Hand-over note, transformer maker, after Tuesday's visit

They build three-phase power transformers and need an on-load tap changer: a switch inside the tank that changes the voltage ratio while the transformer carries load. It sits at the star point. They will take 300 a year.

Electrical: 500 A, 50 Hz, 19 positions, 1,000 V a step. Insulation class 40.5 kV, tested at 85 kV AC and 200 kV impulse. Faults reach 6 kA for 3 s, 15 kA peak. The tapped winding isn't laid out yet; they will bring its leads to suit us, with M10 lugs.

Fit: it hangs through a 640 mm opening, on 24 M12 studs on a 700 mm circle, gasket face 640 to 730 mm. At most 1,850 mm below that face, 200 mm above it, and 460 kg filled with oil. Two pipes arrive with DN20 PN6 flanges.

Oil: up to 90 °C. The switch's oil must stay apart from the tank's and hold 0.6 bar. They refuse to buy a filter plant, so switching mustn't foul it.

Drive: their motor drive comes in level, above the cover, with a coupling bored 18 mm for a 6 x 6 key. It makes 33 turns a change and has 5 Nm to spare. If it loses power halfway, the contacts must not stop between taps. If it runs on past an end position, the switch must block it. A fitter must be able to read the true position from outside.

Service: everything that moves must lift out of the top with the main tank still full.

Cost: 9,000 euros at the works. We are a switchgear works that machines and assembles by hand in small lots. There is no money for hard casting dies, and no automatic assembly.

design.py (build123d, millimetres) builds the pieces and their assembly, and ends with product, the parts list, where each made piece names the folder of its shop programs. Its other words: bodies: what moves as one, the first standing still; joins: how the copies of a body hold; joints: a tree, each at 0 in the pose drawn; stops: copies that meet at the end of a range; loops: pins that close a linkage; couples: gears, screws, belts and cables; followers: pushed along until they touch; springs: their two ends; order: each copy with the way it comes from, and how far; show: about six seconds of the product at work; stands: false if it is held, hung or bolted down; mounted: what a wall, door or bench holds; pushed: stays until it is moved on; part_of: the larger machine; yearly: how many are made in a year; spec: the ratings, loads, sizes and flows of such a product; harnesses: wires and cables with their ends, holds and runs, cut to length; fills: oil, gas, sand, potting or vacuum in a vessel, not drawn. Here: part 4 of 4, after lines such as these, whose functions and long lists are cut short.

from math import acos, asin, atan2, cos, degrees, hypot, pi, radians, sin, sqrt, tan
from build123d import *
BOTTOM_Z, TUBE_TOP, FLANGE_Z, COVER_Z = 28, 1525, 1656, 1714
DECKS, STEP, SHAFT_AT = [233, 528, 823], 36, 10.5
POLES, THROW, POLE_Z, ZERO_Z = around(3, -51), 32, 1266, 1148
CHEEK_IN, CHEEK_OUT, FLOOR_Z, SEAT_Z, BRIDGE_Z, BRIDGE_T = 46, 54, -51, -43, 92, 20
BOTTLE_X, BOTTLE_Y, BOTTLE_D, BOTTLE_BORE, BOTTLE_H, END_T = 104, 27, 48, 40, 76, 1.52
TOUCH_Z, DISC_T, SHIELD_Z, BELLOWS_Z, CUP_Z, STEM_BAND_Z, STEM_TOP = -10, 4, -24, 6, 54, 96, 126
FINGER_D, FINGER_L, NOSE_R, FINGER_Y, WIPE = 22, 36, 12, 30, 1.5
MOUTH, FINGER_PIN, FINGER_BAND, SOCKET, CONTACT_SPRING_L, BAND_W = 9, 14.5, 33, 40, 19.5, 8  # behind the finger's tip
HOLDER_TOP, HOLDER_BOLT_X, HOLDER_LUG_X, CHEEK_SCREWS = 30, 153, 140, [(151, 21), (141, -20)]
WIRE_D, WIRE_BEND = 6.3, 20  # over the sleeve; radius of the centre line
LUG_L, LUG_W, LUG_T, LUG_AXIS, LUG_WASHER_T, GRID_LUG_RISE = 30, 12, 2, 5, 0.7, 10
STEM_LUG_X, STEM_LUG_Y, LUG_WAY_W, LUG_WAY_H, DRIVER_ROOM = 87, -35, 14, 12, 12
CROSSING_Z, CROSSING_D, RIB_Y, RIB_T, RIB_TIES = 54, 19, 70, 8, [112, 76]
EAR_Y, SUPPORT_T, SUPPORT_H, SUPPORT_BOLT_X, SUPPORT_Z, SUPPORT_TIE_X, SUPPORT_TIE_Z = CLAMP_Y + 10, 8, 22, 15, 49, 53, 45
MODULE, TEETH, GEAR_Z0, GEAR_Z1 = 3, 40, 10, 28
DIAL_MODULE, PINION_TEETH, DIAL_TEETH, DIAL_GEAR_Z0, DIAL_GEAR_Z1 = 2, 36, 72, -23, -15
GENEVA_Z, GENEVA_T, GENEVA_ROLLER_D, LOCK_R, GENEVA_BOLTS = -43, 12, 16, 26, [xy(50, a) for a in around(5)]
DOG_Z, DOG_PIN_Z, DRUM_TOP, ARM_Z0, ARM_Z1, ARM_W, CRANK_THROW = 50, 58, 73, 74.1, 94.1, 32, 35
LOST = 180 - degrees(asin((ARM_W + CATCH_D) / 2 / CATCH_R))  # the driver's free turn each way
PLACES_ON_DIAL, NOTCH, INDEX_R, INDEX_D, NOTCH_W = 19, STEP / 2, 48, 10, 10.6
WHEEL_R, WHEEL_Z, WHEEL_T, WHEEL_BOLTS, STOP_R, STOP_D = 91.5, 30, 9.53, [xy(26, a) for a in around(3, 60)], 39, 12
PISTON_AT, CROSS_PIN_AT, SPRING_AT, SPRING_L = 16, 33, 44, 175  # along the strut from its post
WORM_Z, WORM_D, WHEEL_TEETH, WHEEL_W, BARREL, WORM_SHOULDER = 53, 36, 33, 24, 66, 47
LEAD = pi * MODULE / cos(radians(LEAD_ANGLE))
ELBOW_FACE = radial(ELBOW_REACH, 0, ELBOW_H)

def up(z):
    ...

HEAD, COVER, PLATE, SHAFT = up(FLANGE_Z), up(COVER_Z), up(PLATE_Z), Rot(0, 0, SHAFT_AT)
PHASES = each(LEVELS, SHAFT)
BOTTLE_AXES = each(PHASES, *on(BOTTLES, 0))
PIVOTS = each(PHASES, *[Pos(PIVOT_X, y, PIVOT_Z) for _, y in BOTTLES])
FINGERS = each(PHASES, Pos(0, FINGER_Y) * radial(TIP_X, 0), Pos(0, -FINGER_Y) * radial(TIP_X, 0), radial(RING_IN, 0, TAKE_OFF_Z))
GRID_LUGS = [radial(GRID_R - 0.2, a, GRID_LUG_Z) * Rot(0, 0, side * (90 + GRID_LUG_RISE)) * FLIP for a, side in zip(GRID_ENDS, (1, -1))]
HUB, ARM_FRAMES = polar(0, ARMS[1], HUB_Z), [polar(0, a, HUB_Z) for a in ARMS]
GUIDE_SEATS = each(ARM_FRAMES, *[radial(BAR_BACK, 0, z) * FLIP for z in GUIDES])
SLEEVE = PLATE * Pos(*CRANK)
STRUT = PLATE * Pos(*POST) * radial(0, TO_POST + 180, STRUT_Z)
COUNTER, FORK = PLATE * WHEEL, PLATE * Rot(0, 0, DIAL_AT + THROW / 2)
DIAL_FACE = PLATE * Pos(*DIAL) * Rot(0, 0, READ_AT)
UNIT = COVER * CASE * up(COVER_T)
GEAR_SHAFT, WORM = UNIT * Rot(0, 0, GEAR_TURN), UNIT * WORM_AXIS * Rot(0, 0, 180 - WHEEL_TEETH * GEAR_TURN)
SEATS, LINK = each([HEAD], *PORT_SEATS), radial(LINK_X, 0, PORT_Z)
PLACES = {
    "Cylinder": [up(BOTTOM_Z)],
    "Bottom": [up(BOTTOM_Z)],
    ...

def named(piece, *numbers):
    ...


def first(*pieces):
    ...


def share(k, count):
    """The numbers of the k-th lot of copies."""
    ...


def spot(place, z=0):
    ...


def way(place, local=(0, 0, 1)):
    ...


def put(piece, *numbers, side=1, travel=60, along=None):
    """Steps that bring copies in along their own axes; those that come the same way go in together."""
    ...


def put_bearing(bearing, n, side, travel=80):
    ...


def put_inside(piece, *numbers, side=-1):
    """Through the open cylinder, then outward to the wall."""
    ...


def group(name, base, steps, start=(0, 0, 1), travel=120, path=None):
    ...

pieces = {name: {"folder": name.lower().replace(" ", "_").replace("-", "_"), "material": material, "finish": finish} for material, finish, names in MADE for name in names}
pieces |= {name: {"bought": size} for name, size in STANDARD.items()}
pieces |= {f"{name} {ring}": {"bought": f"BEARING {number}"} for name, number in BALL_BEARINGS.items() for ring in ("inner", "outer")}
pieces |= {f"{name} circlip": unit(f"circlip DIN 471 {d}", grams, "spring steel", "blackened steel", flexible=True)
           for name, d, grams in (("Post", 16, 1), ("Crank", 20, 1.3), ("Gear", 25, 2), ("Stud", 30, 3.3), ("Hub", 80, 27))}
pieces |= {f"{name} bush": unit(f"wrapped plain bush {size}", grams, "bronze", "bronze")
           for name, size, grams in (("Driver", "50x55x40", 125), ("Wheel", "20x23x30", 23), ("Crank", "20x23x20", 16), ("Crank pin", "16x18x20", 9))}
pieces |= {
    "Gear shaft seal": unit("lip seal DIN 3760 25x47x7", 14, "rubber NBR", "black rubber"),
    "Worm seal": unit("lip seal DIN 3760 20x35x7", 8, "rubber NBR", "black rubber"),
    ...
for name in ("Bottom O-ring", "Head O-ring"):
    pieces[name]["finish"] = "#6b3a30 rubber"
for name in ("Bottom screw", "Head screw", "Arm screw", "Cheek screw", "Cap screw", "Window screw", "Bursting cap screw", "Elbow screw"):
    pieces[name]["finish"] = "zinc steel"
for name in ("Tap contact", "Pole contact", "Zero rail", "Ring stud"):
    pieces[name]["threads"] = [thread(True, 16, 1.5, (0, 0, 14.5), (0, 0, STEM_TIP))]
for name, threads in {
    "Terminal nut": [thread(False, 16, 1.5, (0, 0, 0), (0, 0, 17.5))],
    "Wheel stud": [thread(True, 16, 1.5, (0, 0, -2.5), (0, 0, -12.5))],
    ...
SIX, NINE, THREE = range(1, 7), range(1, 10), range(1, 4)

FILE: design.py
bodies = {
    "frame": ["Head-1"],
    "worm": first("Worm", "Input key") + named("Worm bearing inner"),
    "gear shaft": first("Gear shaft", "Worm wheel", "Key", "End washer", "End screw", "Gear circlip", "Coupling pin", "Input gear", "Wheel bush") + named("Gear bearing inner"),
    "driver": first("Driver", "Driver bush", "Index pin", "Catch"),
    "crank": first("Drive crank", "Crank pin bush", "Crank bush"),
    "spring tube": first("Spring tube"),
    "pull rod": first("Pull rod", "Crank pin", "Spring seat", "Cross pin", "Rod nut"),
    "Geneva crank": first("Crank shaft", "Geneva crank", "Geneva roller", "Geneva roller screw", "Dog", "Crank circlip") + named("Dog pin") + named("Crank shim") + named("Crank bearing inner"),
    "position wheel": first("Wheel hub", "Position wheel", "Lock disc") + ["Wheel bush-2", "Index pin-2", "Stop pin-2"] + named("Wheel screw"),
    "dial": first("Dial shaft", "Dial gear", "Dial hub", "Dial set screw", "Dial") + named("Dial screw"),
    "shaft": [copy for piece in (
        "Switching shaft", "Shaft foot", "Shaft head", "Shaft pin", "Bond strap", "Bond screw", "Hub bearing inner", "Hub circlip", "Coupling hub", "Geneva wheel", "Geneva bolt", "Geneva bearing outer",
        "Clamp washer", "Carrier washer", "Cheek washer", "Grid washer", "Lug washer", "Transition link", "Link washer", "Link screw", "Lead support", "Support washer", "Support screw",
        "Saddle", "Saddle dowel", "Clamp screw", "Clamp nut", "Contact carrier", "Carrier screw", "Finger holder", "Cheek screw", "Main link", "Main stem screw",
        "Transition stem screw", "Holder screw", "Finger pin", "Take-off pin", "Envelope", "End cap", "Fixed stem", "Vapour shield", "Stem guide", "Lever bridge", "Bridge screw",
        "Pivot screw", "Resistor frame", "Resistor grid", "Grid rail", "Grid bush", "Grid screw", "Grid nut", "Lead lug", "Lug screw", "Stem lug", "Bellows", "Closing spring") for copy in named(piece)]
    + named("Contact disc", *range(1, 12, 2)) + named("Large conical washer", *SIX) + named("Conical washer", *THREE) + named("Contact spring", *NINE),
    "change-over": [copy for piece in ("Change-over hub", "Hub bearing outer", "Change-over fork", "Throw rod", "Throw nut", "Throw lever", "Throw lever screw", "Fork latch",
                                       "Latch screw", "Change-over arm", "Bolt cap", "Arm screw") for copy in named(piece)] + named("Contact spring", *range(10, 16)),
    **{f"lever {k}": [f"Lever-{k}", f"Cam roller-{k}", f"Roller screw-{k}"] for k in SIX},
    **{f"stem {k}": [f"{piece}-{k}" for piece in ("Moving stem", "Stem band", "Spring cup", "Lift rod", "Lift nut", "Lift pin")] + [f"Contact disc-{2 * k}"] for k in SIX},
    **{f"finger {k}": [f"Contact finger-{k}", f"Finger band-{k}"] for k in NINE},
    **{f"bridge {k}": [f"Change-over bridge-{k}", *named("Guide screw", *share(k, 2))] for k in THREE},
}


def joined(how, *pairs):
    """Joins each copy of a piece to the copy of the other that carries it."""
    return [[f"{a}-{k + 1}", f"{b}-{k * len(PLACES[b]) // len(PLACES[a]) + 1}", how] for a, b in pairs for k in range(len(PLACES[a]))]


joins = [
    *joined("press", ("Bottom O-ring", "Bottom"), ("Head O-ring", "Head"), ("Suction O-ring", "Suction link"), ("Bottom bush", "Bottom"), ("Shaft pin", "Shaft head"),
            ("Plate dowel", "Head"), ("Input key", "Worm"), ("Driver bush", "Driver"), ("Catch", "Driver"), ("Crank pin bush", "Drive crank"), ("Crank bush", "Drive crank"),
            ("Dog pin", "Crank shaft"), ("Cross pin", "Pull rod"), ("Cross pin", "Spring seat"), ("Coupling pin", "Gear shaft"), ("Gear shaft seal", "Gear case"), ("Worm seal", "Seal cap"),
            ("Hub bearing inner", "Shaft head"), ("Hub bearing outer", "Change-over hub"), ("Geneva bearing inner", "Centre stud"), ("Geneva bearing outer", "Coupling hub"),
            ("Crank bearing inner", "Crank shaft"), ("Crank bearing outer", "Crank sleeve"), ("Gear bearing inner", "Gear shaft"), ("Gear bearing outer", "Gear case"),
            ("Worm bearing inner", "Worm"), ("Worm bearing outer", "Gear case"), ("Saddle dowel", "Saddle"), ("Finger pin", "Finger holder"), ("Take-off pin", "Lever bridge"), ("Lift pin", "Lift rod")),
    *[[a, b, "press"] for a, b in (("Index pin-1", "Driver-1"), ("Index pin-2", "Position wheel-1"), ("Wheel bush-1", "Input gear-1"), ("Wheel bush-2", "Wheel hub-1"),
                                   ("Dog pin-1", "Dog-1"), ("Dog pin-2", "Geneva crank-1"), ("Stop pin-1", "Base plate-1"), ("Stop pin-2", "Position wheel-1"))],
    *joined("glue", ("Suction head", "Suction pipe"), ("Shaft foot", "Switching shaft"), ("Shaft head", "Switching shaft"), ("Grid rail", "Resistor frame")),
    *[[a, b, "snap"] for a, b in (("Crank circlip-1", "Crank shaft-1"), ("Crank circlip-2", "Wheel stud-1"), ("Crank circlip-3", "Wheel stud-2"), ("Gear circlip-1", "Gear shaft-1"),
                                   ("Gear circlip-2", "Centre stud-1"), ("Stud circlip-1", "Centre stud-1"), ("Post circlip-1", "Spring post-1"), ("Hub circlip-1", "Shaft head-1"))],
    *joined("snap", ("Finger band", "Contact finger"), ("Stem band", "Moving stem")),
    *joined("braze", ("Support ring", "Take-off ring"), ("End cap", "Envelope"), ("Vapour shield", "Fixed stem")),
    *[join for k in SIX for join in ([f"Fixed stem-{k}", f"End cap-{2 * k - 1}", "braze"], [f"Contact disc-{2 * k - 1}", f"Fixed stem-{k}", "braze"],
                                     [f"Contact disc-{2 * k}", f"Moving stem-{k}", "braze"], [f"Bellows-{k}", f"End cap-{2 * k}", "braze"], [f"Stem guide-{k}", f"End cap-{2 * k}", "glue"])],
]

LAST = PLACES_ON_DIAL // 2
WHEEL_END = round(180 - 2 * degrees(asin(STOP_D / 2 / STOP_R)), 2)
UPRIGHT, CLOCKWISE = [0, 0, 1], [0, 0, -1]


def joint(name, kind, base, place, axis, span=None, moves=None):
    return {"name": name, "type": kind, "on": base, "moves": moves or name, "at": spot(place), "axis": axis, **({"range": span} if span else {})}


joints = [
    joint("input", "hinge", "frame", WORM, way(WORM), moves="worm"),
    joint("gear shaft", "hinge", "frame", UNIT, UPRIGHT),
    joint("driver", "hinge", "frame", SLEEVE * up(GEAR_Z1), CLOCKWISE),
    joint("Geneva crank", "hinge", "frame", SLEEVE, CLOCKWISE),
    joint("crank", "hinge", "frame", SLEEVE * up(ARM_Z0 + 10), CLOCKWISE),
    joint("strut", "hinge", "frame", STRUT, UPRIGHT, moves="spring tube"),
    joint("pull rod", "slide", "spring tube", STRUT * up(CROSS_PIN_AT), way(STRUT), [-2, 2 * CRANK_THROW + 2]),
    joint("shaft", "hinge", "frame", PLATE * up(GENEVA_Z), UPRIGHT, [-LAST * STEP, LAST * STEP]),
    joint("dial", "hinge", "frame", DIAL_FACE * up(GEAR_Z1), UPRIGHT, [-LAST * NOTCH, LAST * NOTCH]),
    joint("position wheel", "hinge", "frame", COUNTER * up(GEAR_Z1), UPRIGHT, [-WHEEL_END, WHEEL_END]),
    joint("change-over", "hinge", "frame", HUB, UPRIGHT, [-THROW, 0]),
    *[joint(f"lever {k}", "hinge", "shaft", at, way(at, (0, 1, 0)), [-1, 5.6]) for k, at in zip(SIX, PIVOTS)],
    *[joint(f"stem {k}", "slide", "shaft", at * up(STEM_BAND_Z), UPRIGHT, [0, 4.5]) for k, at in zip(SIX, BOTTLE_AXES)],
    *[joint(f"finger {k}", "slide", "shaft", at * up(-FINGER_PIN), way(at), [-WIPE, WIPE]) for k, at in zip(NINE, FINGERS)],
    *[joint(f"bridge {k}", "slide", "change-over", at * up(30), way(at, (0, 0, -1)), [-WIPE, WIPE]) for k, at in zip(THREE, GUIDE_SEATS[::2])],
]


def spring(copy, a, b, length):
    piece, _, n = copy.rpartition("-")
    place = PLACES[piece][int(n) - 1]
    return {"copy": copy, "from": [a, spot(place)], "to": [b, spot(place, length)]}


# A lead carries 500 A for 50 ms at each tap change, at most every 5 s: 50 A rms.
LEAD_WIRE, LEAD_AMPS = "16 mm2 white PTFE 1000 V", 50


def lug_end(piece, n, terminal):
    lug = PLACES[piece][n - 1]
    return {"on": terminal, "drawn": f"{piece}-{n}", "by": "ring M6", "at": spot(lug * Pos(LUG_L, 0, LUG_AXIS)), "out": way(lug, (1, 0, 0)), "row": way(lug)}


def lead(k, name, ends, ties, via):
    """One resistor lead of phase k; ties and points are placed like the phase module."""
    at = PHASES[k - 1]
    return {"name": f"Phase {k} {name} lead", "after": f"Lug screw-{2 * k}", "ends": ends,
            "holds": {hold: {"tie": f"{piece}-{k}", "at": spot(at * Pos(*point)), "along": way(at, heading)} for hold, (piece, point, heading) in ties.items()},
            "runs": [{"via": [spot(at * Pos(*v)) if isinstance(v, tuple) else v for v in via], "cover": "white sleeve"}],
            "wires": [[f"L{k} {name}", *[f"{end}.1" for end in ends], LEAD_WIRE, LEAD_AMPS]]}


def finger_lead(k):
    """From the transition finger's holder over the main one, through the far cheek and along its rib"""
    x, y, z = HOLDER_LUG_X, RIB_Y + WIRE_D / 2, CROSSING_Z
    return lead(k, "finger", {"holder": lug_end("Lead lug", 3 * k, f"Finger holder-{2 * k}"), "grid": lug_end("Lead lug", 3 * k - 1, f"Resistor grid-{k}")},
                {hold: ("Contact carrier", (tie, y, z), (-1, 0, 0)) for hold, tie in zip(("front tie", "rear tie"), RIB_TIES)},
                ["holder", 98, (x, 17, 44.5), (x, 36, z), (x, CHEEK_OUT, z), (x - 6, y - 6, z), "front tie", RIB_TIES[0] - RIB_TIES[1], "rear tie", 86, "grid"])


def interrupter_lead(k):
    """From the resistor over the saddle's ear, down behind the carrier and in under the transition link."""
    x, y, z = SUPPORT_TIE_X, -EAR_Y - SUPPORT_T - WIRE_D / 2, FLOOR_Z - LUG_AXIS
    foot = STEM_LUG_Y - LUG_L - WIRE_BEND
    return lead(k, "interrupter", {"grid": lug_end("Lead lug", 3 * k - 2, f"Resistor grid-{k}"), "link": lug_end("Stem lug", k, f"Transition link-{k}")},
                {"tie": ("Lead support", (x, y, SUPPORT_TIE_Z), DOWN)},
                ["grid", 70, "tie", 141, (STEM_LUG_X - 2 * WIRE_BEND, foot, z + WIRE_BEND), (STEM_LUG_X - WIRE_BEND, foot, z), "link"])


def interrupter(k):
    moving = [*put("Contact disc", 2 * k, side=-1), *put("Bellows", k, travel=140), *put("End cap", 2 * k, travel=110)]
    return group(f"interrupter {k}", f"Fixed stem-{k}", [
        *put("End cap", 2 * k - 1), *put("Vapour shield", k), *put("Contact disc", 2 * k - 1), *put("Envelope", k),
        *group(f"moving contact {k}", f"Moving stem-{k}", moving),
        *put("Stem guide", k, travel=120), *put("Spring cup", k, travel=90), *put("Stem band", k), *put("Closing spring", k, travel=90)],
        path=[way(SHAFT, (0, (-1) ** k * 5.5, 0)), [0, 0, 160]])


def finger(k):
    return [*put("Contact spring", k), *group(f"finger {k}", f"Contact finger-{k}", put("Finger band", k, side=-1), way(FINGERS[k - 1]), 60)]


def phase(k):
    main, transition = share(k, 2)
    out, across = way(SHAFT, (1, 0, 0)), {main: (0, 1, 0), transition: (0, -1, 0)}
    module = [
        *put("Saddle dowel", k), *put("Contact carrier", k, along=(1, 0, 0)), *put("Carrier washer", main, transition, travel=130),
        *put("Carrier screw", main, transition, travel=130), *put("Main link", k, along=(1, 0, 0), travel=100),
        *put("Transition link", k, travel=160), *put("Link washer", main, transition), *put("Link screw", main, transition),
        *put("Lead support", k), *put("Support washer", k), *put("Support screw", k),
        *[step for n, f in ((main, 3 * k - 2), (transition, 3 * k - 1)) for step in group(f"holder {n}", f"Finger holder-{n}", finger(f) + put("Finger pin", n), out, 60)],
        *put("Cheek washer", *share(k, 4)), *put("Cheek screw", *share(k, 4)),
        *interrupter(main), *interrupter(transition), *put("Large conical washer", main, transition), *put("Conical washer", k),
        *put("Main stem screw", k), *put("Transition stem screw", k), *put("Holder screw", k),
        *group(f"lever bridge {k}", f"Lever bridge-{k}", finger(3 * k) + put("Take-off pin", k)), *put("Bridge screw", main, transition, travel=110),
        *[step for n in (main, transition) for step in (
            *group(f"lift rod {n}", f"Lift rod-{n}", put("Lift nut", n, side=-1)),
            *group(f"lever {n}", f"Lever-{n}", put("Cam roller", n) + put("Roller screw", n), out, 110),
            *put("Pivot screw", n), {"put": [f"Lift pin-{n}"], "from": way(SHAFT, across[n]), "travel": 70})]]
    resistor = [*put("Resistor grid", k, travel=170), *put("Grid bush", main, transition, along=(-1, 0, 0), travel=90),
                *put("Grid washer", main, transition), *put("Grid screw", main, transition), *put("Grid rail", k)]
    # The leads come crimped, and go on when module and resistor are clamped to the shaft
    lugs = [{"put": [f"Lead lug-{3 * k}"], "path": [[0, 0, CROSSING_Z - HOLDER_TOP - 3], way(SHAFT, (0, 130, 0))]},
            *[{"put": [copy], "path": [[0, 0, 22], way(SHAFT, (80, 0, 0))]} for copy in (f"Lug washer-{4 * k - 1}", f"Lug screw-{2 * k - 1}")],
            *[{"put": [copy], "path": [way(SHAFT * lug, (0, 0, 14)), way(SHAFT, (200, 0, 0))]} for end, lug in enumerate(GRID_LUGS)
              for copy in (f"Lead lug-{3 * k - 2 + end}", f"Lug washer-{4 * k - 3 + end}", f"Grid nut-{main + end}")],
            *put("Stem lug", k, along=(1, 0, 0)), *[{"put": [copy], "path": [[0, 0, -35], way(SHAFT, (0, -100, 0))]} for copy in (f"Lug washer-{4 * k}", f"Lug screw-{2 * k}")]]
    return [*group(f"phase {k}", f"Saddle-{k}", module, out, 80), *group(f"resistor {k}", f"Resistor frame-{k}", resistor, [-c for c in out], 80),
            *put("Clamp screw", *share(k, 4), travel=230),
            *[{"put": [copy], "path": [[-14 * c for c in out], [0, 0, 160], [-150 * c for c in out]]} for piece in ("Clamp washer", "Clamp nut") for copy in named(piece, *share(k, 4))], *lugs]


DOWN = (0, 0, -1)
order = [
    {"put": ["Cylinder-1"]},
    *[step for k in THREE for step in (
        *put_inside("Ring stud", *share(k, 5)),
        *group(f"ring {k}", f"Take-off ring-{k}", [*put("Support ring", k), *put("Cam segment", *share(k, 5), side=-1, travel=80), *put_inside("Cam screw", *share(k, 5), side=1)], travel=TUBE_TOP),
        *put_inside("Conical washer", *[n + 3 for n in share(k, 5)], side=1), *put_inside("Ring screw", *share(k, 5), side=1))],
    *put_inside("Tap contact"), *put_inside("Zero rail"), *put_inside("Pole contact"),
    *put("Terminal seal"), *put("Screening cap"), *put("Large cap"), *put("Terminal nut"), *put("Stud nut"),
    *put("Neutral link", along=(1, 0, 0)), *put("Large conical washer", 7, 8, 9, travel=300), *put("Neutral bolt", travel=300), *put("Neutral nut", travel=300),
    *group("bottom", "Bottom-1", put("Bottom bush") + put("Drain plug") + put("Bottom O-ring"), DOWN),
    *group("head", "Head-1", [*put("Head O-ring", side=-1), *put("Tank bleed screw"), *put("Bimetal washer", 1), *put("Bimetal washer", 2), *put("Earth washer"), *put("Earth bolt"), *put("Plate dowel", travel=220)]),
    *put("Wall sleeve", travel=250), *put("Bottom screw", travel=250), *put("Head screw", travel=250),
    # The insert is lowered off centre, so that its fingers pass the fixed contacts
    *group("insert", "Switching shaft-1", [*put("Shaft foot", side=-1), *put("Shaft head"), *put("Shaft pin"), *phase(1),
                                          *put("Bond strap", side=-1), *put("Bond screw"), *phase(2), *phase(3)],
           path=[[0, 0, 20], way(SHAFT, (-26, 0, 0)), [0, 0, 1750]]),
    *group("change-over", "Change-over hub-1", [
        *put_bearing("Hub bearing", 1, -1),
        *[step for k in THREE for step in group(f"arm {k}", f"Change-over arm-{k}", [
            *put("Contact spring", *[n + 9 for n in share(k, 2)], side=-1), *put("Change-over bridge", k, along=(1, 0, 0)), *put("Guide screw", *share(k, 2), travel=130)], way(ARM_FRAMES[k - 1], (1, 0, 0)))],
        *put("Bolt cap", travel=100), *put("Arm screw", travel=110),
        *group("throw lever", "Throw lever-1", put("Throw rod") + put("Throw nut")), *put("Throw lever screw", travel=170)], travel=650),
    *put("Hub circlip", travel=300),
    *group("spring drive", "Base plate-1", [
        *put("Lifting bracket"), *put("Bracket screw", travel=90), *put("Stop pin", 1, travel=90), *put("Centre stud", travel=130), *put("Stud bolt", travel=90),
        *put("Crank sleeve", travel=90), *put("Sleeve screw", travel=90), *put("Wheel stud", travel=90), *put_bearing("Crank bearing", 1, -1), *put_bearing("Crank bearing", 2, 1),
        *group("Geneva crank", "Crank shaft-1", [*put("Geneva crank", side=-1), *put("Dog pin", 2), *put("Geneva roller", side=-1), *put("Geneva roller screw"), *put("Crank shim", 1, travel=130)], DOWN, 170),
        *group("dial gear", "Dial shaft-1", put("Dial gear", travel=110) + put("Dial screw", 4, 5, 6), DOWN, 140),
        *group("Geneva wheel", "Coupling hub-1", [*put_bearing("Geneva bearing", 2, -1), *put_bearing("Geneva bearing", 1, -1), *put("Geneva wheel"), *put("Geneva bolt")], DOWN),
        *put("Stud circlip", side=-1), *put("Dog"), *put("Dog pin", 1, side=-1, travel=150), *put("Crank shim", 2),
        *group("driver", "Driver-1", put("Driver bush", side=-1) + put("Index pin", 1, travel=80) + put("Catch")),
        *group("drive crank", "Drive crank-1", put("Crank pin bush") + put("Crank bush")),
        *group("input gear", "Input gear-1", put("Wheel bush", 1, side=-1)),
        *group("position wheel", "Wheel hub-1", [*put("Wheel bush", 2, side=-1), *put("Position wheel", side=-1), *put("Stop pin", 2, side=-1), *put("Lock disc"), *put("Index pin", 2), *put("Wheel screw")]),
        *put("Crank circlip", travel=80), *put("Change-over fork", travel=80), *put("Fork latch"), *put("Latch screw", travel=80), *put("Gear circlip", 2),
        *put("Dial hub"), *put("Dial set screw", travel=200), *put("Dial"), *put("Dial screw", 1, 2, 3), *group("pointer", "Pointer-1", put("Pointer nut", side=-1), travel=160),
        *put("Spring post", travel=150), *put("Post screw", travel=160),
        *group("strut", "Spring tube-1", [*put("Inner spring", side=-1, travel=250), *put("Outer spring", side=-1, travel=250), *put("Spring seat", side=-1, travel=70),
                                          *put("Pull rod", travel=220), *put("Cross pin"), *put("Crank pin", along=(1, 0, 0)), *put("Rod nut")]),
        *put("Post circlip")], travel=300),
    *put("Plate screw", travel=230),
    *group("suction pipe", "Suction pipe-1", put("Suction head"), travel=1750),
    *group("suction link", "Suction link-1", put("Suction O-ring", 1, side=-1) + put("Suction O-ring", 2, travel=80), (1, 0, 0), 420),
    *put("Port plug", travel=100), *put("Port O-ring"), *put("Port blank"), *put("Pipe elbow"), *put("Elbow screw", travel=130), *put("Cover O-ring", travel=120),
    *group("cover", "Cover-1", [
        *[step for piece in ("Bursting cap O-ring", "Window O-ring", "Case O-ring", "Bursting cap", "Sight glass", "Window gasket", "Window ring", "Bursting cap screw",
                             "Window screw", "Bleed valve", "Eye bolt") for step in put(piece, travel=90)],
        *group("gear unit", "Gear case-1", [
            *put_bearing("Gear bearing", 2, 1),
            *group("gear shaft", "Gear shaft-1", [*put("Key", along=(1, 0, 0)), *put("Worm wheel"), *put("End washer"), *put("End screw")], travel=240),
            *put_bearing("Gear bearing", 1, -1, 140), *put("Gear circlip", 1, side=-1, travel=140), *put("Gear shaft seal", side=-1, travel=140), *put("Coupling pin", travel=160),
            {"put": ["Worm-1"], "from": way(WORM), "travel": 180, "lead": LEAD, "at": spot(WORM)},
            *put_bearing("Worm bearing", 1, 1), *put_bearing("Worm bearing", 2, 1), *put("Cap gasket"), *put("Seal cap"), *put("Worm seal"), *put("Blind cap"), *put("Cap screw", travel=90),
            {"put": ["Input key-1"], "path": [way(WORM, (6, 0, 0)), way(WORM, (0, 0, 40))]},
            *put("Lid O-ring"), *put("Gear lid"), *put("Lid bolt"), *put("Filler plug")], travel=220),
        *put("Case bolt", travel=160)], travel=240),
    *put("Cover washer", travel=130), *put("Cover bolt", travel=150),
]

product = {
    "name": "On-load tap changer, vacuum selector switch, 500 A",
    "yearly": 300,

    "part_of": "power transformer",
    "stands": False,
    "mounted": ["Head-1"],
    "pieces": pieces,
    "bodies": bodies,
    "joins": joins,
    "joints": joints,
    "stops": [
        *[{"joint": "change-over", "at": at, "between": ["Throw rod-1", "Base plate-1"]} for at in (-THROW, 0)],
        *[{"joint": "position wheel", "at": at, "between": ["Stop pin-2", "Stop pin-1"]} for at in (-WHEEL_END, WHEEL_END)],
        *[{"joint": f"stem {k}", "at": 0, "between": [f"Contact disc-{2 * k}", f"Contact disc-{2 * k - 1}"]} for k in SIX],
        *[{"joint": f"finger {k}", "at": at, "between": [f"Contact finger-{k}", f"Finger pin-{k - k // 3}" if k % 3 else f"Take-off pin-{k // 3}"]} for k in NINE for at in (-WIPE, WIPE)],
        *[{"joint": f"bridge {k}", "at": at, "between": [copy, f"Change-over arm-{k}"]} for k in THREE for at, copy in ((-WIPE, f"Change-over bridge-{k}"), (WIPE, f"Guide screw-{2 * k}"))],
    ],
    "loops": [{"between": ["pull rod", "crank"], "at": spot(PLACES["Crank pin"][0], ARM_Z0 + 10), "axis": UPRIGHT}],
    "couples": [
        {"follows": "gear shaft", "drive": "input", "ratio": -1 / WHEEL_TEETH, "between": ["Worm wheel-1", "Worm-1"]},
        {"follows": "driver", "drive": "gear shaft", "ratio": 1, "between": ["Driver-1", "Input gear-1"]},
        {"follows": "dial", "drive": "shaft", "ratio": -PINION_TEETH / DIAL_TEETH, "between": ["Dial gear-1", "Coupling hub-1"]},
    ],
    "followers": [
        {"joint": "crank", "between": ["Drive crank-1", "Catch-1"], "pushed": True},
        {"joint": "Geneva crank", "between": ["Dog-1", "Drive crank-1"], "pushed": True},
        {"joint": "shaft", "between": ["Geneva wheel-1", "Geneva roller-1"], "pushed": True},
        {"joint": "position wheel", "between": ["Position wheel-1", "Index pin-1"], "pushed": True},
        {"joint": "change-over", "between": ["Change-over fork-1", "Index pin-2"], "pushed": True},
        *[{"joint": f"lever {k}", "between": [f"Cam roller-{k}", *named("Cam segment", *share((k + 1) // 2, 5))], "toward": -1} for k in SIX],
        *[{"joint": f"stem {k}", "between": [f"Lift pin-{k}", f"Lever-{k}"], "toward": -1} for k in SIX],
        *[{"joint": f"finger {k}", "between": [f"Contact finger-{k}", *(named("Tap contact", *share(k // 3 + 1, 10)) if k % 3 else [f"Take-off ring-{k // 3}"])], "toward": 1} for k in NINE],
        *[{"joint": f"bridge {k}", "between": [f"Change-over bridge-{k}", f"Zero rail-{k}"], "toward": 1} for k in THREE],
    ],
    "springs": [
        *[spring(copy, "pull rod", "spring tube", SPRING_L) for copy in first("Outer spring", "Inner spring")],
        *[spring(f"Closing spring-{k}", f"stem {k}", "shaft", BRIDGE_Z - CUP_Z - 3) for k in SIX],
        *[spring(f"Bellows-{k}", f"stem {k}", "shaft", BOTTLE_H / 2 - BELLOWS_Z) for k in SIX],
        *[spring(f"Contact spring-{k}", "shaft", f"finger {k}", CONTACT_SPRING_L) for k in NINE],
        *[spring(f"Contact spring-{k + 9}", f"bridge {(k + 1) // 2}", "change-over", CONTACT_SPRING_L) for k in SIX],
    ],
    # Supply: the transformer's tap winding, 500 A at 1,000 V a step. Its maker bolts his leads to the 39 Terminal nuts (lug M10),
    # the star point to the Neutral link, and the tank's earth lead to the Earth bolt (lug M12) on the Head's bare boss.
    # Main path, all solid metal: Tap contact, finger, Finger holder, Main link, interrupter, Lever bridge, finger, Take-off ring, Ring stud.
    # Transition path: finger, Finger holder, finger lead, Resistor grid, interrupter lead, Transition link, second interrupter, Lever bridge.
    # These six leads turn with the shaft and cross no joint: the fingers slide on the taps and the Take-off ring.
    # The motor drive with its limit switches stands apart and turns the worm, so there is no control wiring.
    "harnesses": [harness(k) for k in THREE for harness in (finger_lead, interrupter_lead)],
    "fills": [{"in": "Cylinder-1", "of": "mineral oil", "litres": 203}, {"in": "Gear case-1", "of": "mineral oil", "litres": 0.15},
              *[{"in": copy, "of": "vacuum", "litres": 0.05} for copy in named("Envelope")]],
    "order": order,
    # One tap change: free turn, winding with the change-over's throw, the springs' throw, run-out
    "show": [{"move": {"input": -WHEEL_TEETH * driver, "crank": crank}, "seconds": seconds, "steady": True}
             for driver, crank, seconds in ((round(LOST), 0, 1.2), (round(LOST) + 182, 182, 2.6), (350, 360, 1.8), (360, 360, 0.4))],
    "spec": {
        "volts": 40500, "amps": 500, "hz": 50, "ka": 6, "bil_kv": 200, "watts_lost": 150, "cooling": "ONAN", "ip": "IP54",
        "grams": 375000,  # an estimate: 215 kg dry, with its oil
        "mates": [["Head-1", "PCD 700"], ["Pipe elbow-1", "PCD 65"], ["Terminal nut-8", "lug M10"], ["Neutral link-1", "bar end 25"]],
        "loads": [{"in": "Cylinder-1", "bar": 0.6}],
        "flows": [{"of": "mineral oil", "bar": 0.6, "in": spot(SEATS[1] * ELBOW_FACE, -3), "out": spot(SEATS[2] * ELBOW_FACE, -3), "bore": 8}],
    },
}
